Schools and company training centres teach motion control and programming with robots that learners can watch and take apart. They need a desktop humanoid robot with servo joints that stands, steps, turns, bows and waves on an ordinary table. Learners program it on a computer carried on board. It works indoors, dry, at 10 to 30 °C, and will often tip over. Course leaders repair it with common hand tools, and change the battery without tools between lessons. Switching off must stop every joint, even while the computer is powered over USB.

The maker is a small robot workshop with printers, a mill, a lathe and assembly benches. It can buy castings, mouldings, turned, stamped and sheet parts, coatings and loaded circuit boards from outside firms.

| Item | Target or limit |
|---|---|
| Volume | 200 a year |
| Driven joints | 17 |
| Standing height | 400 mm at most |
| Mass | 1.2 kg at most |
| Load on each hand | 20 g |
| Balance | stands on either leg with the knee bent 45° |
| Supply | 7.4 V nominal, 0.35 h at 15 W average |
| Charging | in place, from a 12 V, 1 A adapter, plug 5.5 x 2.1 mm, centre positive |
| Computer | Raspberry Pi Zero: 65 x 30 mm, M2.5 holes on 58 x 23 mm, 40-pin header; sockets within reach |
| Tipping over | shock of 30 g, no lasting damage |
| Battery cells | IEC 62133-2 |
| Cost | 1,800 euros to make; 5,000 euros of tooling in all |

## Design

## Where seventeen joints do the most good

Stepping needs hip roll and pitch, knee, and ankle pitch and roll: five joints a leg. Seven are left: three for each arm and one for the neck. A hip yaw joint would turn the robot cleanly, but two of them would cost each arm its elbow or its second shoulder axis, and waving is asked for. The robot therefore turns by sliding its soles.

## One servo for every joint

I choose a bus servo of 35.8 x 19.6 x 25 mm and 28 g, with metal gears and 0.64 N m at stall. Seventeen weigh 476 g, and I allow about 520 g for the rest. Servos of 60 g would bring the total to 1.54 kg, over the limit. For long loads I assume 60 % of stall, 0.38 N m.

| Joint | Static case at 1.0 kg | N m |
|---|---|---|
| Knee | one leg, bent 45°: 0.85 kg x 9.81 x 80 mm x sin 22.5° | 0.26 |
| Hip roll | one leg: (0.51 kg x 24 mm + 0.24 kg x 48 mm) x 9.81 | 0.23 |
| Hip pitch | straight leg held level: 0.175 kg x 9.81 x 130 mm | 0.22 |
| Ankle pitch | all weight on the toe's edge: 0.96 kg x 9.81 x 59 mm | 0.56 |
| Ankle roll | all weight on the outer edge: 0.96 kg x 9.81 x 25 mm | 0.24 |
| Shoulder | arm level: (73 g x 55 mm + 20 g x 125 mm) x 9.81 | 0.06 |
| Elbow | (33 g x 25 mm + 20 g x 60 mm) x 9.81 | 0.02 |

The neck turns about a vertical axis and carries no weight in torque. The ankle's toe case is momentary only, and at the 1.2 kg limit it would stall the servo. The knee then needs 0.31 N m, still under 0.38. At 1.0 kg the controller must keep lasting loads within 0.38 / (0.96 x 9.81) = 40 mm of the ankle. In a stride I expect the hip's roll to peak near 0.34 N m, which is still to be tested.

## Crossed axes keep the height down

Roll and pitch servos stacked at hip and ankle would add about a case width and a sheet, 20.8 mm, at each. That is 42 mm on a robot of 359 mm, which uses up the 400 mm limit. So the two stand side by side, 26.2 mm apart, with crossing axes. One block serves both places: behind the hip it hangs, in front of the ankle it stands.

The block also sets the shin. The knee servo's tray reaches 31 mm below its axis and the shin's web adds 1.2. The ankle block's corner sweeps a 47.5 mm radius, and flat screw heads take 0.5. With 0.8 mm of clearance that makes 81 mm. The thigh is 79 mm, so the foot stays nearly under the hip in a crouch.

## What the skeleton is made of

| Option | For | Against |
|---|---|---|
| Moulded nylon | light, cheap each | 19 tools at even 3,000 euros are 57,000 |
| Printed nylon | no tools | thicker walls between closely packed cases |
| Milled aluminium | stiff | most of each deep fork becomes chips |
| Folded aluminium sheet | no dedicated tools, thin, open to view | threads need inserts |

The tooling limit rules out moulding, and the narrow gaps between the cases favour folding: 1.2 mm sheet, laser cut and, except for the foot plates, folded: 38 pieces in 19 shapes. Shapes repeat: four arm forks, four roll forks, four caps, four cages. Bends have a 1.2 mm inner radius. The sheet is too thin to tap well, so self-clinching nuts and standoffs give it threads.

The most strained plate in a block is the cage. With the weight on the heel its rear pivot takes about 13 N. At the ear's root, 17 mm away and 15.6 mm wide, that gives 13 x 17 / (15.6 x 1.2² / 6) = 59 MPa, against a yield of about 190. Repeated steps, with the square reliefs beside the ear as notches, are still to be worked out; if they govern, the reliefs must be rounded.

## Holding each joint on both sides

A fork on the horn alone would load the servo's output bush with the leg's tilting moment. Fourteen joints therefore have a second bearing opposite the horn: an aluminium idler with an acetal bush. A ball bearing would turn more freely, but the load is small. With the weight on the foot's outer edge the ankle's outer bush takes 9.4 x (25 + 9) / 21.4 = 15 N, about 1.6 MPa on a 5 mm journal, and it runs dry. Ten idlers run on the servo's own moulded boss. The legs' four roll joints have no case there, so a bronze stud on the cage takes its place.

The neck and both shoulder pitch joints hang on the horn alone, by four screws each. A loaded, outstretched arm tilts the shoulder's horn with only about 0.08 N m.

## Feet that let the weight cross over

The soles are 89 x 40 mm and reach 15 mm inboard of the ankle. With the legs spread 5° the ankles are 38 mm from the middle, so the weight must move 23 mm before a foot lifts. I plan 16° of leg sway and 4° of torso tilt, which leaves the hip roll 3° of range.

## Seventeen leads and one battery

Chained leads would be tidy, but five stalled leg servos draw 5 x 1.2 = 6 A through a 2 A plug. Each servo gets its own lead to a hub board behind the chest, with its own resettable fuse. All stalled, they draw 20.4 A, or 23.2 A on a full pack.

A bought 2S pack of 800 mAh and 30C gives 24 A and 7.4 x 0.8 = 5.9 Wh. Buying it finished leaves the cell standard with its supplier. It lies low in the torso and slides out to the robot's left past a sprung tongue with two hooks. In a fall it pushes with 0.062 kg x 30 x 9.81 = 18 N, plus 4 N from a foam pad. I estimate that the hooks hold 35 N.

The hub's main fuse must become a slow one of 10 A, which isn't in the model yet. The 25 A fuse specified there protects the wires but not the cells, which are rated at 24 A: should the pack's own protection board fail, an overload could set them alight. At 24 A the slow fuse carries 2.4 times its rating, while the average of 15 / 7.4 = 2 A and the 6 A of five stalled leg servos stay below it.

An interface board plugs onto the computer and carries the switch, the charger and the supplies. The hub passes servo current only while the switched side of the main switch feeds it, so USB power cannot wake the joints.

Ankle leads run outside the shin through an open hook beside the knee. The thigh's cheek passes inside that hook with 1.3 mm. Slack loops sit behind the hips, shoulders, elbows and neck.

## Materials and processes

| Pieces | Material | Process and what it asks |
|---|---|---|
| Skeleton, 19 shapes | aluminium 5052-H32, 1.2 mm, anodised | laser and bend; reliefs at bend ends, nuts 3 mm or more from edges |
| Soles, battery liner | ABS, 5 mm | cut from one sheet |
| Battery pad | foam, 4 mm | cut |
| Idlers | aluminium 6061-T6 | turned, one flat milled; seat and threads kept free of anodising |
| Bushes | acetal | turned and reamed in one chucking |
| Studs | phosphor bronze | turned |
| Four boards | FR4 | bought loaded |
| Servos, horns, computer, pack, connectors, screws | bought | catalogue parts |

## Building it and getting back in

1. Press in the clinch parts and bushes.
2. Build the cross blocks, then each leg from the foot up.
3. Screw the pelvis to both hip forks and add the battery hood.
4. Add the back frame with its computer, then the shoulder frame and the hub.
5. Plug in the legs from the open front, then fit chest board, head, battery and arms.
6. Close the chest last.

For repairs the chest comes off first and exposes every servo plug. The screws have cross recesses; the elbow nuts and hub posts also need a small spanner.

## Check against the brief

| Target | Verdict |
|---|---|
| 200 a year | no process needs dedicated tools; the bench hours for about four a week are to be worked out |
| 17 joints | met |
| Height 400 mm | met: 359 mm with straight legs |
| Mass 1.2 kg | 1.0 kg by estimate; to be weighed |
| 20 g on each hand | met for torque: shoulder 0.06 N m, limit 0.38; it must hang on the palm |
| One leg, knee at 45° | torque 0.26 of an assumed 0.38 N m; to be tested warm |
| Stepping and turning | to be tested, turning above all |
| Bowing and waving | hip pitch goes to 90° and shoulder roll to 150°; balance in a bow is to be tested |
| 7.4 V, 0.35 h at 15 W | 5.9 / 15 = 0.39 h if a new pack is run empty; to be tested |
| Charging in place | 0.77 A up to 8.4 V; to be tested |
| Computer | holes and header met; the back is open at HDMI and USB but hides the lower half of the power socket; the room for plugs is to be tested, and the window lowered if that one won't go in |
| Battery change, repair | no tools for the pack; repair to be tested |
| Switch stops all joints | it cuts their drive, but they sag, which is open (see below); to be tested with USB connected |
| 30 g shock | to be tested |
| IEC 62133-2 | to be confirmed by the pack's certificate |
| Dry, 10 to 30 °C | met without seals; servo heating to be tested |
| Cost | not costed; folded sheet, repeated shapes and one servo type serve it. Quotes must come first: at 1,800 / 17 = 106 euros a servo, nothing is left for the rest |

Weak spots I accept:

- On one leg the knee reaches its assumed long-term torque near 70° of bend. Deeper crouches are for two legs.
- Past 45° of hip pitch the thigh nears the hip fork, so the controller must cut the outward roll.
- A hanging arm meets the torso after 1° of inward roll.
- The hands cannot grip.

Three are not settled. The servos have no brakes, so the robot sags when switched off: the buyer must say whether that counts as stopped, and if not, the joints need brakes. The 10 A fuse must open if 24 A last, but bear the moment in a fall when most joints stall. That it does both is still to be tested before release. A short in the pack's leads, ahead of the fuse, relies on the pack's protection board alone, and should that fail, it could set the cells alight. The pack therefore needs a fuse of its own at the cells, which its supplier must be asked for.

design.py (build123d, millimetres) builds the pieces and their assembly, and ends with product, the parts list, where each made piece names the folder of its shop programs. Part 1 of 3:

FILE: design.py
"""Desktop humanoid for teaching: 17 bus servos in a skeleton of folded aluminium sheet."""

import math

from build123d import *


SIDES = {1: "left", -1: "right"}
LEG_SPREAD, LEG_LEAN = 5, 1.5
ARM_SWING = {1: 3, -1: 1}
ARM_SPREAD = {1: 15, -1: 12}
ELBOW_BEND = {1: 18, -1: 16}

# Sheet
T = 1.2
BEND_R = 1.2
BEND = BEND_R + T  # from the outside corner to the start of the flat
RELIEF, SLOT_R = 1.2, 0.6
M2, M2_CLEAR, PILOT = 2, 2.2, 1.6
M25, M25_CLEAR = 2.5, 2.7

# Self-clinching fasteners give the sheet its threads
NUT_HOLE, NUT_SHANK, NUT_D, NUT_H = 3.6, 0.75, 4.1, 1.65  # miniature locking nut M2; 2.8 from its centre to an edge at least
POST_HOLE, POST_D, SHORT_POST, BOARD_POST = 3.2, 3.15, 3, 4  # micro standoffs M2, and their lengths
STACK_HOLE, STACK_POST = 4.2, 6  # standoff M2.5
CLINCH_EDGE = 3.2  # from the centre of an M2 nut or standoff to a free edge of the sheet

# Servo: z is the output's axis, the far end lies at -y
SERVO_W, SERVO_H, SERVO_NEAR, SERVO_FAR = 19.6, 25, 7.8, 28
FAR_SEAT, NEAR_SEAT = 10.8, 9.6  # the faces that brackets lie on, from the middle plane
FAR_STEP, NEAR_STEP, LABEL_STEP = 22.6, 2.4, 8.8
HOLE_X, FAR_HOLE, NEAR_HOLE = 7.5, 25.4, 5.2
HOLE_DEPTH = 5.5
COLLAR_R, REAR_PAD, REAR_PAD_D = 5.3, 11.1, 8
PIVOT_D, PIVOT_END, PIVOT_LEAD = 4.95, 13.6, 0.2  # the boss on the rear of the case, in line with the output
LABEL_FIELD = (-8.2, 8.2, -15.6, -9.8)
SEAMS, NOTCHES = (5.6, -5.2), (16.2, 18.5, 20.8)
SPLINE_D, SPLINE_ROOT, SPLINE_TEETH = 4.9, 4.4, 20
OUTPUT_FOOT, SPLINE_FOOT, OUTPUT_TOP = 7, 11, 13.5
SPLINE_GRIP = 0.02  # the horn is a push fit
EAR_TIP = FAR_STEP + 0.2
NEAR_EAR_TIP = NEAR_STEP + 0.3
COLLAR_CLEAR = COLLAR_R + 0.4
LEAD_NOTCH = 6.6
LEAD_GROOVE, LEAD_EXIT = 2.2, (9, -14, -11.9)  # the lead can leave the rear face at either edge

# Horn, idler and fork
FORK_IN = 14.3
FORK_OUT = FORK_IN + T
DISC_D, DISC_T = 16, 2.5
HORN_CIRCLE = 11.4
HORN_HOLE = HORN_CIRCLE / 2 * math.sqrt(0.5)
EYE_D, EYE_SLOT = 7.5, 2
FORK_W, FORK_TIP = 19, 8.5
BUSH_BORE, BUSH_SEAT, BUSH_PRESS, BUSH_EDGE = 5.2, 7.5, 0.05, 0.15  # it runs dry on the moulded boss with 0.25 of play, 0.2 once pressed in
IDLER_FLOAT = 0.2  # the idler gives way so far while the fork slides over it
IDLER_RECESS_D, IDLER_RECESS = 6.6, FORK_IN - PIVOT_END + 0.1  # the screw that keeps it on lies below its face
BUSH_L = FORK_IN - IDLER_RECESS - IDLER_FLOAT - REAR_PAD  # it stands out of the idler's back, as its thrust face
IDLER_HOLES, IDLER_EDGE, IDLER_FLAT = [(-HORN_HOLE, HORN_HOLE), (HORN_HOLE, HORN_HOLE)], 0.4, 7.2  # the flat clocks its holes
STUD_D = BUSH_BORE - 0.1  # a turned running fit
STUD_L, STUD_SOCKET = PIVOT_END - REAR_PAD, SHORT_POST - T + 0.1  # the socket takes the cage's standoff

# Leg
HIP_X, THIGH, SHIN = 24, 79, 81
ROLL_Y = 26.2  # from the pitch axis to the middle of the roll servo
END_GAP = 0.6
BLOCK_W = 2 * (FAR_SEAT + T - BEND)
CAP_WINDOW_W, CAP_WINDOWS = 7, [(-27.5, -2), (3, 6)]  # front and rear end of each
PIVOT_TAB, CAGE_EAR = 9.5, -4.8
ROLL_FORK_DEPTH, ROLL_FORK_TIP, ROLL_FORK_FLANGE = 20.4, 10.5, (12.8, 5.4)
ROLL_FORK_HALF = FORK_OUT + ROLL_Y / 2
ROLL_FORK_HOLES = [(x, y) for x in (-4.5, 4.5) for y in (-20, 20)]
ROLL_FORK_WINDOW_D, ROLL_FORK_WINDOW_PITCH = 5, 10
THIGH_BRIDGE = (15, -44, -61)  # front face, top, bottom
THIGH_WINDOW, THIGH_SLOT = (1.5, 8.5, -64.5, -41), (-8.7, -7.3, -59.5, -53)
CRADLE_FLOOR, CRADLE_WALL = 31, 11.4
SHIN_W, SHIN_TIP_R = 23, 6.5  # both corners of the tip pass the foot's flange at any pitch
SHIN_HOLES, POST_CLEAR = [(-7, 0), (7, 0)], 3.5
GUARD_TOE, SOLE_POCKET = -10.5, 5.5
GUARD_X, GUARD_W, GUARD_TOP, GUARD_SLOT = 18, 22, -16, (5, -22)  # at a deeply bent knee the thigh's cheek passes inside the guard
FOOT_L, FOOT_W, FOOT_R, SOLE_T = 89, 40, 10, 5
FOOT_OFFSET = (5, -1.5)  # the plate's middle from the fork's: outward, rearward; the heel bears a lean of 10 degrees
ANKLE_Z = SOLE_T + T + ROLL_FORK_DEPTH

# Arm
ARM_FORK_DEPTH, ARM_FORK_WINDOW = 16.6, (6.5, 5)
UPPER_ARM, ELBOW_TWIST, ARM_WINDOW_D = 65, 25, 6
ARM_BASE = UPPER_ARM - ARM_FORK_DEPTH
ARM_NOTCH, ARM_SLOT_TOP, ARM_SLOT_W, ARM_SLOTS = -31.5, -35.5, 1.5, {-1: 2, 1: 4.4}
HAND_FRONT, HAND_TIP, HAND_NOTCH = 12.4, -66.5, -32.5
PALM_TOP, PALM_SLIT, PALM_SLIT_END, PALM_DIP, PALM_WAVE = -43.5, (-47.5, -51.5), -6.5, 2.6, (5, 2)
PALM_WINDOW, PALM_HOLE_X, PALM_HOLE_Z = 6.8, 6.5, -60

# Torso, from the middle between the hip axes
SHOULDER_X, SHOULDER_Y, SHOULDER_Z = 22.7, 6, 104  # middle of the pitch servo
NECK_Y, NECK_Z = -4, 137  # middle of the neck servo, which rides in the head
TORSO_X = SHOULDER_X + FAR_SEAT + T
FRAME_X = TORSO_X - T
CHEST_Y, BACK_Y = -25.6, 40
PELVIS_TOP = ROLL_FORK_DEPTH + T
PELVIS_FRONT, TONGUE_X, TONGUE_TIP = -13, (8.5, 15), -22.6  # inner and outer edge of either tongue
PELVIS_VENT = [(3, -12, 1), (10, -14, 1), (10, 3, 1), (3, 3, 1)]
PELVIS_WINDOW = (-11.5, 11.5, 15.8, 26)
PELVIS_TAB, PELVIS_TAB_TOP, PELVIS_SCREWS, PELVIS_SCREW_Z = (10, 24), 29.5, (-21, -13, 13, 21), 26.3
SILL = [(8, 25.8), (29.5, 27.5)]  # top edge of the pelvis's side flanges, higher at the rear
TONGUE_SCREW_Y = -19.6
TONGUE_HOLES = [(s * sum(TONGUE_X) / 2, TONGUE_SCREW_Y) for s in SIDES]
LIP_SLOT = (3, 8, -20.8, -19.6)  # two thicknesses back from the bend
CHEST_TOP, CHEST_FLANGE_END, CHEST_WAIST, CHEST_LIP = 112.5, 71, (30.8, 51), TONGUE_SCREW_Y + CLINCH_EDGE
CHEST_COLLAR = 15.5
CHEST_NOTCH = [(27.8, CHEST_TOP), (24.8, 107.8), (18.7, 105), (CHEST_COLLAR, CHEST_TOP - BEND)]
CHEST_HOOK = [(CHEST_COLLAR, -22.5), (11.2, -22.5, SLOT_R), (11.2, -18.5, 1), (6, -16, 1), (6, -11.5, 1), (4, -9.5, 1)]
CHEST_VENT = [(26.2, 102.8), (18, 98.8), (13.3, 79.4), (15, 79.4)]
CHEST_VEE = [(5.8, 48.8), (13.6, 69.8), (21.9, 78.5), (21.3, 79.3), (11.6, 72.8), (5, 55.5)]
CHEST_WINDOW, CHEST_WINDOW_Z, SENSOR_Z = (4.4, 7.2), 86, 52.2
BACK_TOP, FLANGE_WINDOW = 107, (24.5, 30, 80, 97)
BACK_FLANGE = [(30, 74, 1), (13.5, 74, 1.5), (13.5, 99, 1.5), (27, BACK_TOP, 2)]  # its front edge
BACK_WINDOW = [(-28.5, 35, 3), (9, 35, 3), (9, 81, 2), (1, 81, 1), (1, 96.5, 2), (-28.5, 96.5, 2), (-28.5, 80, 1), (-23.5, 80, 2), (-23.5, 72, 2), (-28.5, 72, 1)]
CARD_NOTCH = (13, 28.5, 91)  # a fingertip reaches the computer's card
FRAME_FLOOR, FRAME_FRONT, FRAME_REAR, FLOOR_REAR = 74, -21, 23, 16.5
FRAME_WINDOW = (-14, 12, 79.5, 90.5)
FRAME_HOLES, FRAME_TAB = [(17, 80), (17, 96)], (4.5, 24)  # half widths of the tab and its bay
DECK_X, DECK_FRONT, DECK_HOLES = 13, -14, [(-6, 102), (6, 102)]
DECK_EYE, DECK_SLOT = (9.5, 107), (6.5, CHEST_TOP - T - 0.4, CHEST_TOP + 0.4)  # half width, then heights
BATTERY, BATTERY_Y = (60, 36, 18.5), -5
BATTERY_LEADS = [(25.5, 8.5), (28.5, 8.5)]  # plus and minus leave its top face
LINER, LINER_Y, LINER_T, LINER_RIM, BATTERY_PLAY = (34, 24), 0, 5, 5, 1  # the play lets the pack's rounded edge meet the hooks on their ramps, below the bend
BATTERY_Z = PELVIS_TOP + LINER_T
BATTERY_TOP = BATTERY_Z + BATTERY[2]
HOOD_TOP = BATTERY_TOP + BATTERY_PLAY + T
HOOD_X, HOOD_FRONT, HOOD_REAR = 32.6, -12, 16
CATCH_REAR, CATCH_ROOT, CATCH_SLOT = 3, -20, 6  # the roof's tongue lifts clear with 6 N; it lies so close over the pack that it holds 35 N without friction
CATCH_DEPTH, CATCH_LAND = 3.5, 0.5  # two square hooks at its tip reach so far below the pack's top; their backs are ramps of 50 degrees
HOOD_STOP, HOOD_CORNER = 34, 22  # lower edge of the right lip; the corner that is left open for the pack's leads
BATTERY_X = HOOD_X - T - BATTERY[0] / 2
PAD, PAD_AT, PAD_T = (18, 8), (0, 38.5), 4  # cellular urethane, 28 kPa at its 30 % of squeeze: it holds the pack against the catch with 4 N
HOOD_WINDOW = (12, 26, 29, 39)
HOOD_FOOT, HOOD_HOLES = (16, 26.5), [(s * HIP_X, ROLL_Y / 2 + ROLL_FORK_WINDOW_PITCH) for s in SIDES]  # foot: inner edge, rear end
CONNECTOR, CONNECTOR_AT = (9, 12, 9), (27.5, -8.5)  # either half, and where they meet
CONNECTOR_NOSE, CONNECTOR_PITCH, CONNECTOR_PAD = (7, 7, 5), 3, (7, 11, 1.5)

# Cable ties 2.5 x 100: the room inside each loop, and its place
TIE_W, TIE_T, TIE_HEAD = 2.5, 1, (3.6, 5, 4.7)
ARM_TIE, ARM_TIE_Z = (7.2, T + 2.2), -40.5
THIGH_TIE, THIGH_TIE_Z, THIGH_TIE_HEAD = (THIGH_BRIDGE[0] - BEND - THIGH_WINDOW[0] - TIE_T, T + 0.9), -56, (11, 4)
HOOD_TIE, HOOD_TIE_Z = (2 * HOOD_WINDOW[0] + 0.2, T + 2.3), 34

# Main switch and charge socket stand on the rear of the interface board, 6 mm inside the back's window
SWITCH_AT, SWITCH_BODY, SWITCH_LEVER, SWITCH_TRAVEL = (-7, 62), (12.7, 6.9, 8), (4, 3, 4), 4
SWITCH_PINS = {"poles": 3, "pitch": 4.7, "pin": 1.2, "drill": 1.6}
JACK_AT, JACK_BODY, JACK_MOUTH, JACK_PIN, JACK_DEEP = (-22, 62), (10, 9, 12.5), 6.4, 2, 9.5  # takes a 12 V adapter's barrel plug 5.5 x 2.1, centre positive
JACK_PINS = {"poles": 2, "pitch": 5, "pin": 1.2, "drill": 1.6}

# Boards
PCB_T, BOARD_GAP = 1.6, BOARD_POST - T
PI, PI_T, PI_AT, PI_PITCH = (30, 65), 1.5, (17, 57), (23, 58)  # Raspberry Pi Zero: outline and M2.5 holes
PI_HOLES = [(PI_AT[0] + i * PI_PITCH[0] / 2, PI_AT[1] + k * PI_PITCH[1] / 2) for i in (-1, 1) for k in (-1, 1)]
HEADER_AT, HEADER_PITCH, HEADER_BAR, HEADER_SOCKET = (PI_AT[0] + PI_PITCH[0] / 2, PI_AT[1]), 2.54, 2.5, 8.5  # 2 x 20 GPIO header
STACK_SPACER = HEADER_BAR + HEADER_SOCKET
WING_SPACER = PI_T + STACK_SPACER
WING_X, WING_Z, WING_TOP, WING_HOLES = -31, 54, 94, [(-27.5, 76)]
PH = {"poles": 3, "pitch": 2, "size": (7.9, 4.5, 6), "pin": 0.5, "drill": 0.75, "cap": 1.5}  # JST PH
PH4 = PH | {"poles": 4, "size": (9.9, 4.5, 6)}
PLUG_GRIP = 0.04
POWER_PAD = {"poles": 2, "pitch": 13.6, "drill": 2.15}  # for soldered wires, like the next two
SIGNAL_PAD = {"poles": 3, "pitch": 3.6, "drill": 0.6}
LINK_PAD = SIGNAL_PAD | {"poles": 4}
LINK_PORT, CHEST_PORT, LAMP_PORT = (-5, 90), (-15.6, 90), (-25, 90)  # on the rear of the interface board
CHEST_BOARD, CHEST_BOARD_Y, CHEST_BOARD_HOLES, CHEST_PADS = (15, 47.5, 93), -15.2, [(0, 61.5), (0, 68.5)], (0, 90.8)
HUB, HUB_TONGUE, HUB_POST = (22.5, 56.4, 93.4), (5.5, 101.5), 12  # half width, bottom and top; half width and top
HUB_Y = CHEST_BOARD_Y + HUB_POST + PCB_T
HUB_TAB_Y = HUB_Y + BOARD_GAP
HUB_COLUMNS, HUB_ROWS, NECK_PORT = (11.3, 19), [61.4 + 9 * k for k in range(4)], (0, 97.5)
HUB_EAR, HUB_EAR_PORT, HUB_SCREW_X = (28, 83.4), 24, 18.3  # half width and lower edge; the top row's outer sockets stand on these ears, outside the corner screws
HUB_GRID = {(i, k): (x, z) for k, z in enumerate(HUB_ROWS) for i, x in enumerate(HUB_COLUMNS)} | {(1, 3): (HUB_EAR_PORT, HUB_ROWS[3])}
HUB_PORTS = [(s * x, z) for s in SIDES for x, z in HUB_GRID.values()]
HUB_SCREWS, HUB_UPRIGHT = [(s * HUB_SCREW_X, HUB_ROWS[3]) for s in SIDES], (8, HUB_SCREW_X + CLINCH_EDGE)  # inner and outer edge of the frame's uprights
BATTERY_PADS, LINK_PADS = (0, 59.5), (0, 89.5)
SENSOR, SENSOR_PINS, SENSOR_PEGS = (10.2, 5.8, 7), (5.5, 2.54), 3.8  # TCRT5000
HEAD_BOARD, HEAD_PORT, HEAD_LAMP, HEAD_SPACER = (22, -11.5, 8.2), (0, 5.6), (0, -8.3), 4  # from the neck axis
HEAD_BOARD_HOLES = [(-HOLE_X, -NEAR_HOLE), (HOLE_X, -NEAR_HOLE)]

# Head: the face's own origin is the middle of its top front edge
FACE_AT, FACE_NOD = (0, -20, 161.4), 9
FACE_X, FACE_H, CHIN = 16.7, 33.4, 37.2
FACE_SIDE = [(37, -FACE_H, 3), (38, -11), (42.5, -5, 1), (41, 4.5, 1.5), (15, 2.4, 10)]  # its rear and top edges
VISOR, VISOR_END, NOSE = (-16.4, -18), (10.5, -14.2), ((6.6, 3, -20), (7.2, 3, -23.2))
BROW_WINDOW, BROW_WINDOW_Z = (2.8, 6.7), -6.6
CREST_W, CREST_TOP, CHIN_W = 7, 4.6, 8
CROWN_EAR = (30, 36)  # rests in a notch of each side
CROWN = [(CREST_W / 2, 5), (13, 11, 2), (13, CROWN_EAR[0], 1), (FACE_X, CROWN_EAR[0]), (FACE_X, CROWN_EAR[1])]
FACE_HOLES, HEAD_WING = [(21, -27.5), (28, -27.5)], (5, 6)  # wing: front end, half height


def level(z):
    """A sketch plane (x, y) whose sheet lies above z."""
    return Plane.XY.offset(z)


def side(x):
    """A sketch plane (y, z) for a sheet whose outer face lies at x."""
    return Plane.YZ.offset(x - T if x > 0 else x)


def across(y):
    """A sketch plane (x, z) for a sheet whose outer face lies at y."""
    return Plane.XZ.offset(-y if y > 0 else -y - T)


def outline(corners, mode=Mode.ADD):
    """A polygon in the open sketch. A corner is (u, v) or (u, v, radius)."""
    face = Face(Wire.make_polygon([c[:2] for c in corners]))
    for u, v, r in (c for c in corners if len(c) == 3):
        face = face.fillet_2d(r, [face.vertices().sort_by_distance((u, v, 0))[0]])
    add(face if face.normal_at().Z > 0 else -face, mode=mode)


def flipped(corners):
    return [(-c[0], *c[1:]) for c in reversed(corners)]


def symmetric(half):
    return half + flipped(half)


def panel(u0, u1, v0, v1, r=0, mode=Mode.ADD):
    """A rectangle between four edges."""
    outline([(u, v, r) if r else (u, v) for u, v in ((u0, v0), (u1, v0), (u1, v1), (u0, v1))], mode)


def holes(places, d):
    with Locations(*places):
        Circle(d / 2, mode=Mode.SUBTRACT)


def bend(start, end, one, other):
    """A right-angle bend along the outside corner from start to end; its two walls run away toward one and other."""
    start, end, one, other = Vector(start), Vector(end), Vector(one), Vector(other)
    with BuildSketch(Plane(start + (one + other) * BEND, x_dir=-one, z_dir=one.cross(other))) as quarter:
        Circle(BEND)
        Circle(BEND_R, mode=Mode.SUBTRACT)
        Rectangle(BEND, BEND, align=Align.MIN, mode=Mode.INTERSECT)
    extrude(quarter.sketch, amount=(end - start).length, dir=(end - start).normalized())


def eye(v, tip, slot=0):
    """The opening and two screw holes of a fork's cheek at (0, v); tip is 1 or -1, the way to the cheek's end."""
    holes([(0, v)], EYE_D)
    holes([(u, v + tip * HORN_HOLE) for u in (-HORN_HOLE, HORN_HOLE)], M2_CLEAR)
    if slot:
        panel(-slot / 2, slot / 2, v, v + tip * DISC_D, mode=Mode.SUBTRACT)


def horn_pattern(u=0, v=0):
    holes([(u, v)], EYE_D)
    with Locations((u, v)), GridLocations(2 * HORN_HOLE, 2 * HORN_HOLE, 2, 2):
        Circle(M2_CLEAR / 2, mode=Mode.SUBTRACT)


def spline(play=0):
    """The output's serration, in the open sketch."""
    radii = (SPLINE_D / 2 + play, SPLINE_ROOT / 2 + play)
    outline([(radii[k % 2] * math.cos(k * math.pi / SPLINE_TEETH), radii[k % 2] * math.sin(k * math.pi / SPLINE_TEETH)) for k in range(2 * SPLINE_TEETH)])


X, Y, Z = Vector(1, 0, 0), Vector(0, 1, 0), Vector(0, 0, 1)
BOTH = (-1, 1)
UPRIGHT = (Align.CENTER, Align.CENTER, Align.MIN)


# ---------------------------------------------------------------- legs


def make_block_cap():
    """Joins the far ends of the two crossed servos of a hip or an ankle."""
    top, front, half, rear = SERVO_FAR + END_GAP + T, -ROLL_Y - FAR_SEAT - T, BLOCK_W / 2, SERVO_W / 2
    with BuildPart() as cap:
        with BuildSketch(level(top - T)):
            panel(-half, half, front + BEND, rear)
            for ends in CAP_WINDOWS:
                panel(-CAP_WINDOW_W / 2, CAP_WINDOW_W / 2, *ends, SLOT_R, Mode.SUBTRACT)
        extrude(amount=T)
        bend((-half, front, top), (half, front, top), Y, -Z)
        with BuildSketch(across(front)):
            outline(symmetric([(half, EAR_TIP, 1), (half, top - BEND)]))
            holes([(s * HOLE_X, FAR_HOLE) for s in BOTH], M2_CLEAR)
        extrude(amount=T)
        for s in BOTH:
            x = s * (FAR_SEAT + T)
            for k in BOTH:
                bend((x, k * LEAD_NOTCH / 2, top), (x, k * rear, top), -s * X, -Z)
                with BuildSketch(side(x)):
                    outline([(k * LEAD_NOTCH / 2, top - BEND), (k * LEAD_NOTCH / 2, EAR_TIP, 2), (k * rear, EAR_TIP, 1), (k * rear, top - BEND)])
                    holes([(k * HOLE_X, FAR_HOLE)], M2_CLEAR)
                extrude(amount=T)
    return cap.part


def make_block_cage():
    """Joins the near ends of the two servos; its rear tab carries the stud of the roll joint."""
    low, front, half = -SERVO_NEAR - END_GAP - T, -ROLL_Y - NEAR_SEAT - T, BLOCK_W / 2
    ear_x, ear = NEAR_SEAT + T, (-SERVO_W / 2, CAGE_EAR)
    with BuildPart() as cage:
        with BuildSketch(level(low)):
            panel(-half, half, front + BEND, REAR_PAD - BEND)
            for s in BOTH:
                panel(s * (ear_x - BEND), s * ear_x, *ear, mode=Mode.SUBTRACT)
                for y in (ear[0] - RELIEF, ear[1]):
                    panel(s * (ear_x - BEND - T / 2), s * ear_x, y, y + RELIEF, mode=Mode.SUBTRACT)
        extrude(amount=T)
        bend((-half, front, low), (half, front, low), Y, Z)
        with BuildSketch(across(front)):
            outline(symmetric([(half, low + BEND), (half, -NEAR_EAR_TIP, 1)]))
            holes([(0, 0)], 2 * COLLAR_CLEAR)
            holes([(s * HOLE_X, -NEAR_HOLE) for s in BOTH], M2_CLEAR)
        extrude(amount=T)
        bend((-half, REAR_PAD, low), (half, REAR_PAD, low), -Y, Z)
        with BuildSketch(across(REAR_PAD)):
            outline(symmetric([(half, low + BEND), (half, PIVOT_TAB, 1.5)]))
            holes([(0, 0)], POST_HOLE)
        extrude(amount=T)
        for s in BOTH:
            bend((s * ear_x, ear[0], low), (s * ear_x, ear[1], low), -s * X, Z)
            with BuildSketch(side(s * ear_x)):
                outline([(ear[0], low + BEND), (ear[1], low + BEND), (ear[1], -NEAR_EAR_TIP, 1.5), (ear[0], -NEAR_EAR_TIP, 1)])
                holes([(-HOLE_X, -NEAR_HOLE)], M2_CLEAR)
            extrude(amount=T)
    return cage.part


def make_roll_fork():
    """Stands on the foot, and hangs under the pelvis."""
    low, half, end = -ROLL_FORK_DEPTH, FORK_W / 2, ROLL_FORK_HALF
    flange_x, flange_h = ROLL_FORK_FLANGE
    with BuildPart() as fork:
        with BuildSketch(level(low)):
            panel(BEND - flange_x, half, BEND - end, end - BEND)
            holes(ROLL_FORK_HOLES, NUT_HOLE)
            holes([(0, k * ROLL_FORK_WINDOW_PITCH) for k in (-1, 0, 1)], ROLL_FORK_WINDOW_D)
        extrude(amount=T)
        for s in BOTH:
            bend((-half, s * end, low), (half, s * end, low), -s * Y, Z)
            with BuildSketch(across(s * end)):
                outline(symmetric([(half, low + BEND), (half, ROLL_FORK_TIP, 1.5)]))
                eye(0, 1)
            extrude(amount=T)
        bend((-flange_x, BEND - end, low), (-flange_x, end - BEND, low), X, Z)
        with BuildSketch(side(-flange_x)):
            outline(symmetric([(end - BEND, low + BEND), (end - 0.4, low + BEND + 0.8), (end - 0.4, low + flange_h, 1)]))
        extrude(amount=T)
    return fork.part


def make_thigh():
    front, top, bottom = THIGH_BRIDGE
    waist, tip = front - BEND, -THIGH - FORK_TIP
    with BuildPart() as thigh:
        with BuildSketch(across(-front)):
            panel(BEND - FORK_OUT, FORK_OUT - BEND, bottom, top)
        extrude(amount=T)
        for s in BOTH:
            bend((s * FORK_OUT, -front, bottom), (s * FORK_OUT, -front, top), -s * X, Y)
            with BuildSketch(side(s * FORK_OUT)):
                outline(symmetric([(FORK_W / 2 - 0.3, tip, 1.2), (waist, bottom), (waist, top), (FORK_TIP - 0.7, FORK_TIP, 7)]))
                eye(0, 1)
                eye(-THIGH, -1, EYE_SLOT)
                panel(*THIGH_WINDOW, SLOT_R, Mode.SUBTRACT)
                panel(*THIGH_SLOT, SLOT_R, Mode.SUBTRACT)
            extrude(amount=T)
    return thigh.part


def make_knee_cradle():
    """A tray whose four ears wrap round the far end of the knee servo."""
    low, x = -CRADLE_FLOOR, FAR_SEAT + T
    ear_low = low + BEND + T / 2
    with BuildPart() as cradle:
        with BuildSketch(level(low)):
            outline(symmetric([(x - BEND, BEND - CRADLE_WALL), (x, BEND + 0.6 - CRADLE_WALL), (x, CRADLE_WALL - BEND - 0.6), (x - BEND, CRADLE_WALL - BEND)]))
            with Locations((x, 0)):  # the guard's standoffs slide in here
                SlotCenterToCenter(2 * (x - SHIN_HOLES[0][0]), POST_CLEAR, mode=Mode.SUBTRACT)
        extrude(amount=T)
        for k in BOTH:
            y = k * CRADLE_WALL
            bend((BEND - x, y, low), (x - BEND, y, low), -k * Y, Z)
            with BuildSketch(across(y)):
                panel(BEND - x, x - BEND, low + BEND, -EAR_TIP)
            extrude(amount=T)
            for s in BOTH:
                bend((s * x, y, ear_low), (s * x, y, -EAR_TIP), -s * X, -k * Y)
                with BuildSketch(side(s * x)):
                    outline([(y - k * BEND, ear_low), (k * LEAD_NOTCH / 2, ear_low, 1), (k * LEAD_NOTCH / 2, -EAR_TIP, 2.5), (y - k * BEND, -EAR_TIP)])
                    holes([(k * HOLE_X, -FAR_HOLE)], M2_CLEAR)
                extrude(amount=T)
    return cradle.part


def make_lead_guard():
    """A hook that keeps the ankle leads beside the knee servo: they are laid in from the side, under its free leg.
    The standoffs in its foot take the shin's screws."""
    low, half = T - CRADLE_FLOOR, CRADLE_WALL - BEND - 0.4
    slot, slot_top = GUARD_SLOT
    edge, free = GUARD_W / 2, low + BEND + 1
    with BuildPart() as guard:
        with BuildSketch(level(low)):
            outline([(GUARD_TOE, -half, 1.5), (GUARD_X - BEND, -half), (GUARD_X - BEND, -slot / 2), (FAR_SEAT, -slot / 2, SLOT_R), (FAR_SEAT, half, 1.5), (GUARD_TOE, half, 1.5)])
            holes(SHIN_HOLES, POST_HOLE)
        extrude(amount=T)
        bend((GUARD_X, -half, low), (GUARD_X, -slot / 2, low), -X, Z)
        with BuildSketch(side(GUARD_X)):
            outline([(-slot / 2, slot_top, SLOT_R), (-slot / 2, low + BEND), (-half, low + BEND), (-edge, free), (-edge, GUARD_TOP, 1),
                     (edge, GUARD_TOP, 1), (edge, free, 1), (slot / 2, free - 1, 1), (slot / 2, slot_top, SLOT_R)])
        extrude(amount=T)
    return guard.part


def make_shin():
    top, half, tip = -CRADLE_FLOOR, SHIN_W / 2, -SHIN - FORK_TIP
    with BuildPart() as shin:
        with BuildSketch(level(top - T)):
            panel(BEND - FORK_OUT, FORK_OUT - BEND, -half, half)
            holes(SHIN_HOLES, POST_CLEAR)
        extrude(amount=T)
        for s in BOTH:
            bend((s * FORK_OUT, -half, top), (s * FORK_OUT, half, top), -s * X, -Z)
            with BuildSketch(side(s * FORK_OUT)):
                outline([(-half, top - BEND), (-FORK_W / 2, tip, SHIN_TIP_R), (FORK_W / 2, tip, SHIN_TIP_R), (half, top - BEND)])
                eye(-SHIN, -1, EYE_SLOT)
            extrude(amount=T)
    return shin.part


FOOT_HOLES = [(x - FOOT_OFFSET[0], y - FOOT_OFFSET[1]) for x, y in ROLL_FORK_HOLES]


def make_foot_plate():
    """Drawn for the left foot; the right foot has it turned over."""
    with BuildPart() as plate:
        with BuildSketch():
            RectangleRounded(FOOT_W, FOOT_L, FOOT_R)
            holes(FOOT_HOLES, M2_CLEAR)
        extrude(amount=T)
    return plate.part


def make_sole():
    with BuildPart() as sole:
        with BuildSketch():
            RectangleRounded(FOOT_W, FOOT_L, FOOT_R)
            for y in {y for _, y in FOOT_HOLES}:
                with Locations((-FOOT_OFFSET[0], y)):
                    SlotCenterToCenter(2 * ROLL_FORK_HOLES[-1][0], SOLE_POCKET, mode=Mode.SUBTRACT)  # room for the screw heads
        extrude(amount=SOLE_T)
    return sole.part


# ---------------------------------------------------------------- arms


def make_arm_fork():
    """Shoulder and elbow fork: the web takes a horn or the upper arm."""
    top, half = ARM_FORK_DEPTH, FORK_W / 2
    window, reach = ARM_FORK_WINDOW[0] / 2, ARM_FORK_WINDOW[1]
    with BuildPart() as fork:
        with BuildSketch(level(top - T)):
            panel(BEND - FORK_OUT, FORK_OUT - BEND, -half, half)
            for s in BOTH:
                panel(s * (FORK_OUT - reach), s * FORK_OUT, -window, window, SLOT_R, Mode.SUBTRACT)
            horn_pattern()
        extrude(amount=T)
        for s in BOTH:
            for k in BOTH:
                bend((s * FORK_OUT, k * window, top), (s * FORK_OUT, k * half, top), -s * X, -Z)
            with BuildSketch(side(s * FORK_OUT)):
                outline(symmetric([(half, -FORK_TIP, 1.2), (half, top - BEND)]))
                panel(-window, window, top - reach, top, SLOT_R, Mode.SUBTRACT)
                eye(0, -1, EYE_SLOT)
            extrude(amount=T)
    return fork.part


def elbow_screws(s):
    """Where the elbow fork's two screws meet the upper arm on side s."""
    turn, r = math.radians(45 - ELBOW_TWIST), HORN_CIRCLE / 2
    return [(k * s * r * math.cos(turn), k * r * math.sin(turn)) for k in BOTH]


def make_upper_arm():
    """One leg has its tie slots close together, the other wide apart; the right arm has it turned round."""
    low, half = -ARM_BASE, SERVO_W / 2
    with BuildPart() as arm:
        with BuildSketch(level(low)):
            panel(-half, half, BEND - FAR_SEAT - T, FAR_SEAT + T - BEND)
            holes([(0, 0)], ARM_WINDOW_D)
            holes(elbow_screws(1) + elbow_screws(-1), M2_CLEAR)
        extrude(amount=T)
        for k, slot in ARM_SLOTS.items():
            y, inner, outer = k * (FAR_SEAT + T), slot - ARM_SLOT_W / 2, slot + ARM_SLOT_W / 2
            for x0, x1 in ((-half, -outer), (-inner, inner), (outer, half)):
                bend((x0, y, low), (x1, y, low), -k * Y, Z)
            with BuildSketch(across(y)):
                outline(symmetric([(half, low + BEND), (half, -EAR_TIP, 1), (LEAD_NOTCH / 2, -EAR_TIP, 2), (LEAD_NOTCH / 2, ARM_NOTCH, SLOT_R)]))
                for s in BOTH:
                    panel(s * inner, s * outer, low, ARM_SLOT_TOP, SLOT_R, Mode.SUBTRACT)
                holes([(s * HOLE_X, -FAR_HOLE) for s in BOTH], M2_CLEAR)
            extrude(amount=T)
    return arm.part


def make_hand():
    x, edge = FAR_SEAT + T, BEND - HAND_FRONT
    half, (slit_top, slit_low) = x - BEND, PALM_SLIT
    wave = lambda z: [(half, z), (PALM_WAVE[0], z, 2), (PALM_WAVE[1], z - PALM_DIP, 2)]
    with BuildPart() as hand:
        with BuildSketch(across(-HAND_FRONT)):
            outline(symmetric(wave(slit_top)[::-1] + [(half, PALM_TOP)]))
            outline(symmetric([(half, HAND_TIP)] + wave(slit_low)))
            with Locations((0, PALM_HOLE_Z)):
                RectangleRounded(PALM_WINDOW, PALM_WINDOW, SLOT_R, mode=Mode.SUBTRACT)
            holes([(s * PALM_HOLE_X, PALM_HOLE_Z) for s in BOTH], PILOT)
        extrude(amount=T)
        for s in BOTH:
            for z0, z1 in ((HAND_TIP, slit_low), (slit_top, PALM_TOP)):
                bend((s * x, -HAND_FRONT, z0), (s * x, -HAND_FRONT, z1), -s * X, Y)
            with BuildSketch(side(s * x)):
                outline([(edge, HAND_TIP), (1, HAND_TIP, 4.5), (SERVO_W / 2, -SERVO_FAR), (SERVO_W / 2, -EAR_TIP, 1), (LEAD_NOTCH / 2, -EAR_TIP, 2), (LEAD_NOTCH / 2, HAND_NOTCH, SLOT_R),
                         (-LEAD_NOTCH / 2, HAND_NOTCH, SLOT_R), (-LEAD_NOTCH / 2, -EAR_TIP, 2), (edge, -EAR_TIP, 1)])
                panel(-HAND_FRONT, PALM_SLIT_END, slit_low, slit_top, SLOT_R, Mode.SUBTRACT)
                holes([(k * HOLE_X, -FAR_HOLE) for k in BOTH], M2_CLEAR)
            extrude(amount=T)
    return hand.part


# ---------------------------------------------------------------- torso and head

HIP_SCREWS = [(s * HIP_X + x, ROLL_Y / 2 + y) for s in BOTH for x, y in ROLL_FORK_HOLES]
SHOULDER_FAR_HOLES = [(SHOULDER_Y - FAR_HOLE, SHOULDER_Z + k * HOLE_X) for k in BOTH]
SHOULDER_NEAR_HOLES = [(SHOULDER_Y + NEAR_HOLE, SHOULDER_Z + k * HOLE_X) for k in BOTH]
SHOULDER_TOP = SHOULDER_Z + SERVO_W / 2


def make_pelvis():
    low, half, rear = ROLL_FORK_DEPTH, TORSO_X - BEND, BACK_Y - T
    ((y0, z0), (y1, z1)), (inner, outer) = SILL, TONGUE_X
    with BuildPart() as pelvis:
        with BuildSketch(level(low)):
            outline(symmetric([(inner, CHEST_LIP, 1), (inner, TONGUE_TIP, 1.5), (outer, TONGUE_TIP, 1.5), (outer, PELVIS_FRONT, 1), (half, PELVIS_FRONT, 1.5), (half, rear - BEND, 1.5)]))
            panel(*PELVIS_WINDOW, 1.5, Mode.SUBTRACT)
            for vent in (PELVIS_VENT, flipped(PELVIS_VENT)):
                outline(vent, Mode.SUBTRACT)
            holes(HIP_SCREWS + TONGUE_HOLES, M2_CLEAR)
            holes(HOOD_HOLES, NUT_HOLE)
        extrude(amount=T)
        for s in BOTH:
            x0, x1 = (s * x for x in PELVIS_TAB)
            bend((x0, rear, low), (x1, rear, low), -Y, Z)
            with BuildSketch(across(rear)):
                outline([(x0, low + BEND), (x1, low + BEND), (x1, PELVIS_TAB_TOP, 1), (x0, PELVIS_TAB_TOP, 1)])
                holes([(x, PELVIS_SCREW_Z) for x in PELVIS_SCREWS], NUT_HOLE)
            extrude(amount=T)
            bend((s * TORSO_X, y0, low), (s * TORSO_X, y1, low), -s * X, Z)
            with BuildSketch(side(s * TORSO_X)):
                outline([(y0, low + BEND), (y1, low + BEND), (y1, z1, 1), (y0, z0, 1.5)])
            extrude(amount=T)
    return pelvis.part


def make_battery_hood():
    """The pack slides in from the robot's left and wedges up the hooks on the roof's tongue, until they drop behind it.
    A fingertip lifts the tongue's tip between the hooks, and the pad starts the pack out."""
    half, rear, (foot, toe), root = HOOD_X - BEND, HOOD_REAR, HOOD_FOOT, HOOD_TOP - BEND
    stop_end, face, hook_low, slot_r = rear - BEND - RELIEF, BATTERY_X + BATTERY[0] / 2, BATTERY_TOP - CATCH_DEPTH, CATCH_SLOT / 2 - 0.1
    with BuildPart() as hood:
        with BuildSketch(level(HOOD_TOP - T)):
            outline([(-half, HOOD_FRONT), (TORSO_X, HOOD_FRONT), (TORSO_X, CATCH_REAR), (CATCH_ROOT, CATCH_REAR, slot_r), (CATCH_ROOT, CATCH_REAR + CATCH_SLOT, slot_r),
                     (HOOD_CORNER, CATCH_REAR + CATCH_SLOT, 1.5), (HOOD_CORNER, rear - BEND), (-half, rear - BEND)])
        extrude(amount=T)
        bend((-half, rear, HOOD_TOP), (HOOD_CORNER, rear, HOOD_TOP), -Y, -Z)
        with BuildSketch(across(rear)):
            outline([(-half, PELVIS_TOP + BEND), (HOOD_X, PELVIS_TOP + BEND, 1), (HOOD_X, root, 1), (-half, root)])
            for s in BOTH:
                panel(s * HOOD_WINDOW[0], s * HOOD_WINDOW[1], *HOOD_WINDOW[2:], 2, Mode.SUBTRACT)
        extrude(amount=T)
        for s in BOTH:
            bend((s * foot, rear - T, PELVIS_TOP), (s * half, rear - T, PELVIS_TOP), Y, Z)
            with BuildSketch(level(PELVIS_TOP)):
                outline([(s * foot, rear - T + BEND), (s * half, rear - T + BEND), (s * half, toe, 1.5), (s * foot, toe, 1.5)])
                holes(HOOD_HOLES, M2_CLEAR)
            extrude(amount=T)
        bend((-HOOD_X, HOOD_FRONT, HOOD_TOP), (-HOOD_X, stop_end, HOOD_TOP), X, -Z)
        with BuildSketch(side(-HOOD_X)):
            outline([(HOOD_FRONT, root), (HOOD_FRONT, HOOD_STOP, 2), (stop_end, HOOD_STOP, 1), (stop_end, root)])
        extrude(amount=T)
        for k, y in zip(BOTH, (HOOD_FRONT - BEND, CATCH_REAR + BEND)):
            bend((face, y, HOOD_TOP), (TORSO_X, y, HOOD_TOP), -k * Y, -Z)
            with BuildSketch(across(y)):
                outline([(face, root), (face, hook_low), (face + CATCH_LAND, hook_low), (TORSO_X, root)])
            extrude(amount=T)
    return hood.part


def make_battery_pad():
    with BuildPart() as pad:
        with BuildSketch():
            RectangleRounded(*PAD, 2)
        extrude(amount=PAD_T)
    return pad.part


def make_battery_liner():
    """The pack slides on it, above the heads of the hip forks' screws."""
    with BuildPart() as liner:
        with BuildSketch():
            RectangleRounded(*LINER, 4)
            RectangleRounded(*(size - 2 * LINER_RIM for size in LINER), 2, mode=Mode.SUBTRACT)
        extrude(amount=LINER_T)
    return liner.part


def make_back_frame():
    """Back plate and board guard. Its window opens on the switch, the charge socket, three plugs, and the computer's sockets and aerial."""
    low, edge, half, (card0, card1, card_z) = ROLL_FORK_DEPTH + 0.2, BACK_Y - BEND, TORSO_X - BEND, CARD_NOTCH
    with BuildPart() as frame:
        with BuildSketch(across(BACK_Y)):
            outline([(-half, low), (half, low), (half, BACK_TOP), (card1, BACK_TOP, 1.5), (card1, card_z, 3), (card0, card_z, 3), (card0, BACK_TOP, 1.5), (-half, BACK_TOP)])
            outline(BACK_WINDOW, Mode.SUBTRACT)
            holes(PI_HOLES + WING_HOLES, STACK_HOLE)
            holes([(x, PELVIS_SCREW_Z) for x in PELVIS_SCREWS] + DECK_HOLES, M2_CLEAR)
        extrude(amount=T)
        for s in BOTH:
            bend((s * TORSO_X, BACK_Y, low), (s * TORSO_X, BACK_Y, BACK_TOP), -s * X, -Y)
            with BuildSketch(side(s * TORSO_X)):
                outline([(edge, low), (BACK_FLANGE[0][0], low, 1), *BACK_FLANGE, (edge, BACK_TOP)])
                panel(*FLANGE_WINDOW, 2.5, Mode.SUBTRACT)
                holes(FRAME_HOLES, M2_CLEAR)
            extrude(amount=T)
    return frame.part


def make_shoulder_frame():
    """A channel that carries the shoulder servos. The hub board stands in the bay of its floor, on a tab below and an upright behind each top corner."""
    low, half, (tab, bay), root = FRAME_FLOOR, FRAME_X - BEND, FRAME_TAB, HUB_TAB_Y + BEND
    ledge, ear = SHOULDER_Z - SERVO_W / 2 - 0.2, SHOULDER_Y + NEAR_EAR_TIP
    (inner, outer), top, behind_hub = HUB_UPRIGHT, HUB_SCREWS[0][1] + CLINCH_EDGE, Plane.XZ.offset(-HUB_TAB_Y - T)
    with BuildPart() as frame:
        with BuildSketch(level(low)):
            outline(symmetric([(tab, root), (tab, root + T, 1), (inner, root + T, 1), (inner, root), (outer, root), (outer, root + T, 1), (bay, root + T, 1),
                               (bay, FRAME_FRONT, 1.5), (half, FRAME_FRONT), (half, FLOOR_REAR)]))
        extrude(amount=T)
        bend((-tab, HUB_TAB_Y, low + T), (tab, HUB_TAB_Y, low + T), Y, -Z)
        with BuildSketch(behind_hub):
            outline(symmetric([(tab, CHEST_BOARD_HOLES[0][1] - 3.5, 2), (tab, low + T - BEND)]))
            holes(CHEST_BOARD_HOLES, POST_HOLE)
        extrude(amount=T)
        for s in BOTH:
            bend((s * inner, HUB_TAB_Y, low), (s * outer, HUB_TAB_Y, low), Y, Z)
            with BuildSketch(behind_hub):
                outline([(s * inner, low + BEND), (s * outer, low + BEND), (s * outer, top, 1.5), (s * inner, top, 3)])
                holes(HUB_SCREWS, POST_HOLE)
            extrude(amount=T)
            bend((s * FRAME_X, FRAME_FRONT, low), (s * FRAME_X, FLOOR_REAR, low), -s * X, Z)
            with BuildSketch(side(s * FRAME_X)):
                outline([(FRAME_FRONT, low + BEND), (FRAME_REAR, low + BEND, 1.5), (FRAME_REAR, SHOULDER_TOP, 4), (ear, SHOULDER_TOP, 1), (ear, ledge), (FRAME_FRONT, ledge, 1.5)])
                holes([(SHOULDER_Y, SHOULDER_Z)], 2 * COLLAR_CLEAR)
                panel(*FRAME_WINDOW, 4, Mode.SUBTRACT)
                holes(SHOULDER_NEAR_HOLES, M2_CLEAR)
                holes(FRAME_HOLES, NUT_HOLE)
            extrude(amount=T)
    return frame.part


def make_neck_deck():
    """A channel over the shoulder servos; the neck horn is screwed onto it, and the chest's hook holds its front down."""
    top, half, rear = NECK_Z - FORK_IN, DECK_X - BEND, BACK_Y - T
    lip_start, lip_end = DECK_FRONT + BEND + RELIEF, rear - BEND - RELIEF
    (eye_x, eye_z), (slot_x, *slot_z) = DECK_EYE, DECK_SLOT
    with BuildPart() as deck:
        with BuildSketch(level(top - T)):
            panel(-half, half, DECK_FRONT + BEND, rear - BEND)
            horn_pattern(0, NECK_Y)
        extrude(amount=T)
        bend((-eye_x, DECK_FRONT, top), (eye_x, DECK_FRONT, top), Y, -Z)
        with BuildSketch(across(DECK_FRONT)):
            outline(symmetric([(eye_x, eye_z, 2), (eye_x, top - BEND)]))
            panel(-slot_x, slot_x, *slot_z, SLOT_R, Mode.SUBTRACT)
        extrude(amount=T)
        bend((-half, rear, top), (half, rear, top), -Y, -Z)
        with BuildSketch(across(rear)):
            outline(symmetric([(half, DECK_HOLES[0][1] - 4, 2), (half, top - BEND)]))
            holes(DECK_HOLES, NUT_HOLE)
        extrude(amount=T)
        for s in BOTH:
            bend((s * DECK_X, lip_start, top), (s * DECK_X, lip_end, top), -s * X, -Z)
            with BuildSketch(side(s * DECK_X)):
                outline([(lip_start, top - BEND), (lip_start, SHOULDER_TOP, 2), (lip_end, SHOULDER_TOP, 1), (lip_end, top - BEND)])
            extrude(amount=T)
    return deck.part


def make_chest_cover():
    half, (waist, waist_z), low = TORSO_X - BEND, CHEST_WAIST, PELVIS_TOP
    with BuildPart() as chest:
        with BuildSketch(across(CHEST_Y)):
            outline(symmetric([(waist, low + BEND), (waist, waist_z), (half, CHEST_FLANGE_END), (half, CHEST_TOP), *CHEST_NOTCH]))
            for cut in (CHEST_VENT, flipped(CHEST_VENT), symmetric(CHEST_VEE)):
                outline(cut, Mode.SUBTRACT)
            with Locations((0, CHEST_WINDOW_Z)):
                Rectangle(*CHEST_WINDOW, mode=Mode.SUBTRACT)
        extrude(amount=T)
        bend((-CHEST_COLLAR, CHEST_Y, CHEST_TOP), (CHEST_COLLAR, CHEST_Y, CHEST_TOP), Y, -Z)
        with BuildSketch(level(CHEST_TOP - T)):
            outline(symmetric([(CHEST_COLLAR, CHEST_Y + BEND), *CHEST_HOOK]))
        extrude(amount=T)
        bend((-waist, CHEST_Y, low), (waist, CHEST_Y, low), Y, Z)
        with BuildSketch(level(low)):
            outline(symmetric([(waist, CHEST_Y + BEND), (waist, CHEST_LIP, 1.5)]))
            holes(TONGUE_HOLES, NUT_HOLE)
            for s in BOTH:
                panel(s * LIP_SLOT[0], s * LIP_SLOT[1], *LIP_SLOT[2:], 0.5, Mode.SUBTRACT)
        extrude(amount=T)
        for s in BOTH:
            bend((s * TORSO_X, CHEST_Y, CHEST_FLANGE_END), (s * TORSO_X, CHEST_Y, CHEST_TOP), -s * X, Y)
            with BuildSketch(side(s * TORSO_X)):
                root, end = CHEST_Y + BEND, SHOULDER_Y - EAR_TIP
                outline([(root, CHEST_FLANGE_END), (end, CHEST_FLANGE_END + 2, 1), (end, SHOULDER_TOP, 1), (root + 1.5, SHOULDER_TOP), (root, CHEST_TOP)])
                holes(SHOULDER_FAR_HOLES, M2_CLEAR)
            extrude(amount=T)
    return chest.part


FACE_PLACE = Pos(FACE_AT) * Rot(FACE_NOD, 0, 0)
HEAD_SCREWS = [tuple((Pos(0, -NECK_Y, -NECK_Z) * FACE_PLACE * Pos(0, y, z)).position)[1:] for y, z in FACE_HOLES]

def make_head_bracket():
    """Wraps round the far end of the neck servo; its wings carry the face"""
    rear, half, z, x = SERVO_FAR + END_GAP + T, SERVO_W / 2, FAR_SEAT + T, FACE_X - T
    front, wing = HEAD_WING
    with BuildPart() as bracket:
        with BuildSketch(across(rear)):
            panel(-half, half, BEND - z, z - BEND)
            panel(BEND - x, x - BEND, -wing, wing)
        extrude(amount=T)
        for s in BOTH:
            bend((-half, rear, s * z), (half, rear, s * z), -Y, -s * Z)
            with BuildSketch(level(s * (z - T / 2) - T / 2)):
                outline(symmetric([(half, EAR_TIP, 1), (half, rear - BEND)]))
                holes([(k * HOLE_X, FAR_HOLE) for k in BOTH], M2_CLEAR)
            extrude(amount=T)
            bend((s * x, rear, -wing), (s * x, rear, wing), -s * X, -Y)
            with BuildSketch(side(s * x)):
                outline([(front, -wing, 2), (rear - BEND, -wing), (rear - BEND, wing), (front, wing, 2)])
                holes(HEAD_SCREWS, NUT_HOLE)
            extrude(amount=T)
    return bracket.part


def make_face():
    half, (brow, cheek), (end_y, end_z) = FACE_X - BEND, VISOR, VISOR_END
    (brow_x, bridge_x, bridge_z), (cheek_x, lip_x, lip_z) = NOSE
    crest, root = CREST_W / 2, CREST_TOP - BEND
    with BuildPart() as face:
        with BuildSketch(Plane.XZ.offset(-T)):
            outline(symmetric([(bridge_x, bridge_z), (brow_x, brow), (half, brow), (half, -0.3), (crest, 0.5), (crest, root)]))
            outline(symmetric([(CHIN_W / 2, -CHIN, 12), (half, -FACE_H), (half, cheek), (cheek_x, cheek), (lip_x, lip_z)]))
            with Locations((0, BROW_WINDOW_Z)):
                Rectangle(*BROW_WINDOW, mode=Mode.SUBTRACT)
        extrude(amount=T)
        bend((-crest, 0, CREST_TOP), (crest, 0, CREST_TOP), Y, -Z)
        with BuildSketch(level(CREST_TOP - T)):
            outline(symmetric([(crest, BEND), *CROWN]))
        extrude(amount=T)
        for s in BOTH:
            for z0, z1 in ((-FACE_H, cheek), (brow, -0.3)):
                bend((s * FACE_X, 0, z0), (s * FACE_X, 0, z1), -s * X, Y)
            with BuildSketch(side(s * FACE_X)):
                outline([(BEND, -FACE_H), *FACE_SIDE, (BEND, -0.3), (BEND, brow), (end_y, end_z + 0.5), (end_y + 0.3, end_z - 0.5), (BEND, cheek)])
                panel(CROWN_EAR[0] - 0.5, CROWN_EAR[1] + 0.5, CREST_TOP - T - 0.4, 2 * CREST_TOP, 0.4, Mode.SUBTRACT)
                holes(FACE_HOLES, M2_CLEAR)
            extrude(amount=T)
    return face.part


# ---------------------------------------------------------------- idler bearing


def make_idler():
    """The fork's second bearing; z = 0 lies against the cheek. Its bush is pressed in from the back, up to a shoulder."""
    hanging = (Align.CENTER, Align.CENTER, Align.MAX)
    with BuildPart() as idler:
        Cylinder(DISC_D / 2, DISC_T, align=hanging)
        chamfer(idler.edges().filter_by(GeomType.CIRCLE), IDLER_EDGE)
        with Locations(Plane.XY.reverse().offset(DISC_T)):
            CounterBoreHole(IDLER_RECESS_D / 2, BUSH_SEAT / 2, DISC_T - IDLER_RECESS)
        chamfer(idler.edges().group_by(Axis.Z)[0].sort_by(SortBy.RADIUS)[0], PIVOT_LEAD)
        with Locations(*IDLER_HOLES):
            Hole(M2 / 2)
        split(bisect_by=Plane.XZ.offset(-IDLER_FLAT))
    return idler.part


def make_idler_bush():
    """The idler's sliding face, alike at both ends"""
    with BuildPart() as bush:
        Cylinder((BUSH_SEAT + BUSH_PRESS) / 2, BUSH_L, align=UPRIGHT)
        Hole(BUSH_BORE / 2)
        chamfer(bush.edges().filter_by(GeomType.CIRCLE), BUSH_EDGE)
    return bush.part


def make_stud():
    """The idler's journal at a hip's or an ankle's roll joint. It sits over the standoff in the cage's tab."""
    with BuildPart() as stud:
        with BuildSketch(Plane.XZ):
            bore, socket, r = M2_CLEAR / 2, POST_HOLE / 2, STUD_D / 2
            outline([(socket, 0), (r, 0), (r, STUD_L - PIVOT_LEAD), (r - PIVOT_LEAD, STUD_L), (bore, STUD_L), (bore, STUD_SOCKET), (socket, STUD_SOCKET)])
        revolve(axis=Axis.Z)
    return stud.part


# ---------------------------------------------------------------- boards

HEADER_PINS = [(HEADER_AT[0] + (n % 2 - 0.5) * HEADER_PITCH, HEADER_AT[1] + (9.5 - n // 2) * HEADER_PITCH) for n in range(40)]
PI_EDGES = (PI_AT[0] - PI[0] / 2, PI_AT[0] + PI[0] / 2, PI_AT[1] - PI[1] / 2, PI_AT[1] + PI[1] / 2)


def poles(at, kind):
    """The pins of a socket or the pads of a lead, in a row along x."""
    return [(at[0] + (k - (kind["poles"] - 1) / 2) * kind["pitch"], at[1]) for k in range(kind["poles"])]


def make_interface_board():
    """Plugs onto the computer; its wing carries what a hand reaches from behind. x and y are the torso's x and z."""
    x0, x1, z0, z1 = PI_EDGES
    with BuildPart() as board:
        with BuildSketch():
            outline([(x0, z0, 3), (x1, z0, 3), (x1, z1, 3), (x0, z1, 1), (x0, WING_TOP, 2), (WING_X, WING_TOP, 2), (WING_X, WING_Z, 3), (x0, WING_Z, 2)])
            holes(PI_HOLES + WING_HOLES, M25_CLEAR)
            holes(HEADER_PINS, 1)
            for at, kind in ((LINK_PORT, PH4), (CHEST_PORT, PH), (LAMP_PORT, PH), (SWITCH_AT, SWITCH_PINS), (JACK_AT, JACK_PINS)):
                holes(poles(at, kind), kind["drill"])
        extrude(amount=PCB_T)
    return board.part


def make_hub_board():
    """Stands behind the chest with all seventeen servo sockets facing forward. x and y are the torso's x and z."""
    (half, low, top), (tongue, tip), (ear, ear_low) = HUB, HUB_TONGUE, HUB_EAR
    with BuildPart() as board:
        with BuildSketch():
            outline(symmetric([(half, low, 2), (half, ear_low, 1), (ear, ear_low, 1.5), (ear, top, 1.5), (tongue, top, 1), (tongue, tip, 1.5)]))
            holes(CHEST_BOARD_HOLES + HUB_SCREWS, M2_CLEAR)
            holes([(x, y + k * PH["pitch"]) for x, y in HUB_PORTS for k in (-1, 0, 1)], PH["drill"])
            for at, kind in ((NECK_PORT, PH), (BATTERY_PADS, POWER_PAD), (LINK_PADS, LINK_PAD)):
                holes(poles(at, kind), kind["drill"])
        extrude(amount=PCB_T)
    return board.part


def lamp_board(size, mounts, *patterns):
    width, y0, y1 = size
    with BuildPart() as board:
        with BuildSketch():
            panel(-width / 2, width / 2, y0, y1, 1.5)
            holes(mounts, M2_CLEAR)
            for pattern in patterns:
                holes(*pattern)
        extrude(amount=PCB_T)
    return board.part


def make_chest_board():
    pins = [(i * SENSOR_PINS[0] / 2, SENSOR_Z + k * SENSOR_PINS[1] / 2) for i in BOTH for k in BOTH]
    pegs = [(0, SENSOR_Z + k * SENSOR_PEGS / 2) for k in BOTH]
    return lamp_board(CHEST_BOARD, CHEST_BOARD_HOLES, (pins, 1), (pegs, 2.5), (poles(CHEST_PADS, SIGNAL_PAD), SIGNAL_PAD["drill"]))


def make_head_board():
    return lamp_board(HEAD_BOARD, HEAD_BOARD_HOLES, (poles(HEAD_PORT, PH), PH["drill"]))


# ---------------------------------------------------------------- bought parts


def make_servo_case():
    half = SERVO_W / 2
    with BuildPart() as case:
        with BuildSketch():
            outline(symmetric([(half, -SERVO_FAR, 1.2), (half, SERVO_NEAR, 2)]))
        extrude(amount=FAR_SEAT, both=True)
        chamfer(case.edges().filter_by(Plane.XY), 0.5)
        with BuildSketch():
            panel(-half, half, -FAR_STEP, -LABEL_STEP)
        extrude(amount=SERVO_H / 2, both=True)
        for s in BOTH:
            chamfer(case.faces().sort_by(Axis.Z)[min(-s, 0)].edges().filter_by(lambda e: e.center().Y > 0.1 - FAR_STEP), 0.6)
            with BuildSketch(Plane.YZ):
                outline([(NEAR_STEP, s * NEAR_SEAT), (SERVO_NEAR - 0.5, s * NEAR_SEAT), (SERVO_NEAR, s * (NEAR_SEAT - 0.5)), (SERVO_NEAR, s * SERVO_H), (NEAR_STEP, s * SERVO_H)])
            extrude(amount=half, both=True, mode=Mode.SUBTRACT)
            with Locations(*[(k * half, -y, s * SERVO_H / 2) for k in BOTH for y in NOTCHES]):
                Box(1.8, 1.1, 4.4, mode=Mode.SUBTRACT)
        Cylinder(COLLAR_R, 2 * FAR_SEAT)
        with Locations((0, 0, -REAR_PAD)):
            Cylinder(REAR_PAD_D / 2, 1, align=UPRIGHT)
        with Locations((0, 0, -PIVOT_END)):
            Cylinder(PIVOT_D / 2, PIVOT_END - REAR_PAD, align=UPRIGHT)
        chamfer(case.edges().sort_by(Axis.Z)[0], PIVOT_LEAD)
        with BuildSketch(level(SEAMS[0])):  # the middle part of the case lies a little back
            panel(-SERVO_W, SERVO_W, -2 * SERVO_FAR, SERVO_FAR)
            outline(symmetric([(half - 0.15, 0.15 - SERVO_FAR, 1), (half - 0.15, SERVO_NEAR - 0.15, 1.8)]), Mode.SUBTRACT)
        extrude(amount=SEAMS[1] - SEAMS[0], mode=Mode.SUBTRACT)
        with BuildSketch(level(SERVO_H / 2)):
            panel(*LABEL_FIELD, 2)
        extrude(amount=-0.2, mode=Mode.SUBTRACT)
        x, y, z = LEAD_EXIT
        with Locations((-x, y, z), (x, y, z)):
            Box(LEAD_GROOVE, -y - LABEL_STEP, LEAD_GROOVE, align=(Align.CENTER, Align.MIN, Align.CENTER), mode=Mode.SUBTRACT)
        for s in BOTH:
            for y, seat in ((-FAR_HOLE, FAR_SEAT), (NEAR_HOLE, NEAR_SEAT)):
                with Locations(*[(k * HOLE_X, y, s * seat) for k in BOTH]):
                    Cylinder(PILOT / 2, 2 * HOLE_DEPTH, mode=Mode.SUBTRACT)
        with Locations((0, 0, OUTPUT_FOOT - 0.1)):
            Cylinder(SPLINE_D / 2 + 0.03, SERVO_H, align=UPRIGHT, mode=Mode.SUBTRACT)
        with Locations((0, 0, -PIVOT_END)):
            Cylinder(PILOT / 2, 7, align=UPRIGHT, mode=Mode.SUBTRACT)
    return case.part


def make_servo_output():
    with BuildPart() as output:
        with Locations((0, 0, OUTPUT_FOOT)):
            Cylinder(SPLINE_D / 2, SPLINE_FOOT - OUTPUT_FOOT, align=UPRIGHT)
        with BuildSketch(level(SPLINE_FOOT)):
            spline()
        extrude(amount=OUTPUT_TOP - SPLINE_FOOT)
        with Locations((0, 0, OUTPUT_TOP)):
            Hole(M2 / 2, 6)
    return output.part


def make_horn():
    with BuildPart() as horn:
        with Locations((0, 0, FORK_IN - DISC_T)):
            Cylinder(DISC_D / 2, DISC_T, align=UPRIGHT)
        chamfer(horn.edges().filter_by(GeomType.CIRCLE), 0.3)
        with Locations((0, 0, SPLINE_FOOT + 0.1)):
            Cylinder(4, 1, align=UPRIGHT)
        with BuildSketch(level(SPLINE_FOOT)):
            spline(-SPLINE_GRIP / 2)
        extrude(amount=OUTPUT_TOP - SPLINE_FOOT, mode=Mode.SUBTRACT)
        with Locations((0, 0, FORK_IN)):
            Hole(M2_CLEAR / 2)
            with GridLocations(2 * HORN_HOLE, 2 * HORN_HOLE, 2, 2):
                Hole(M2 / 2)
    return horn.part
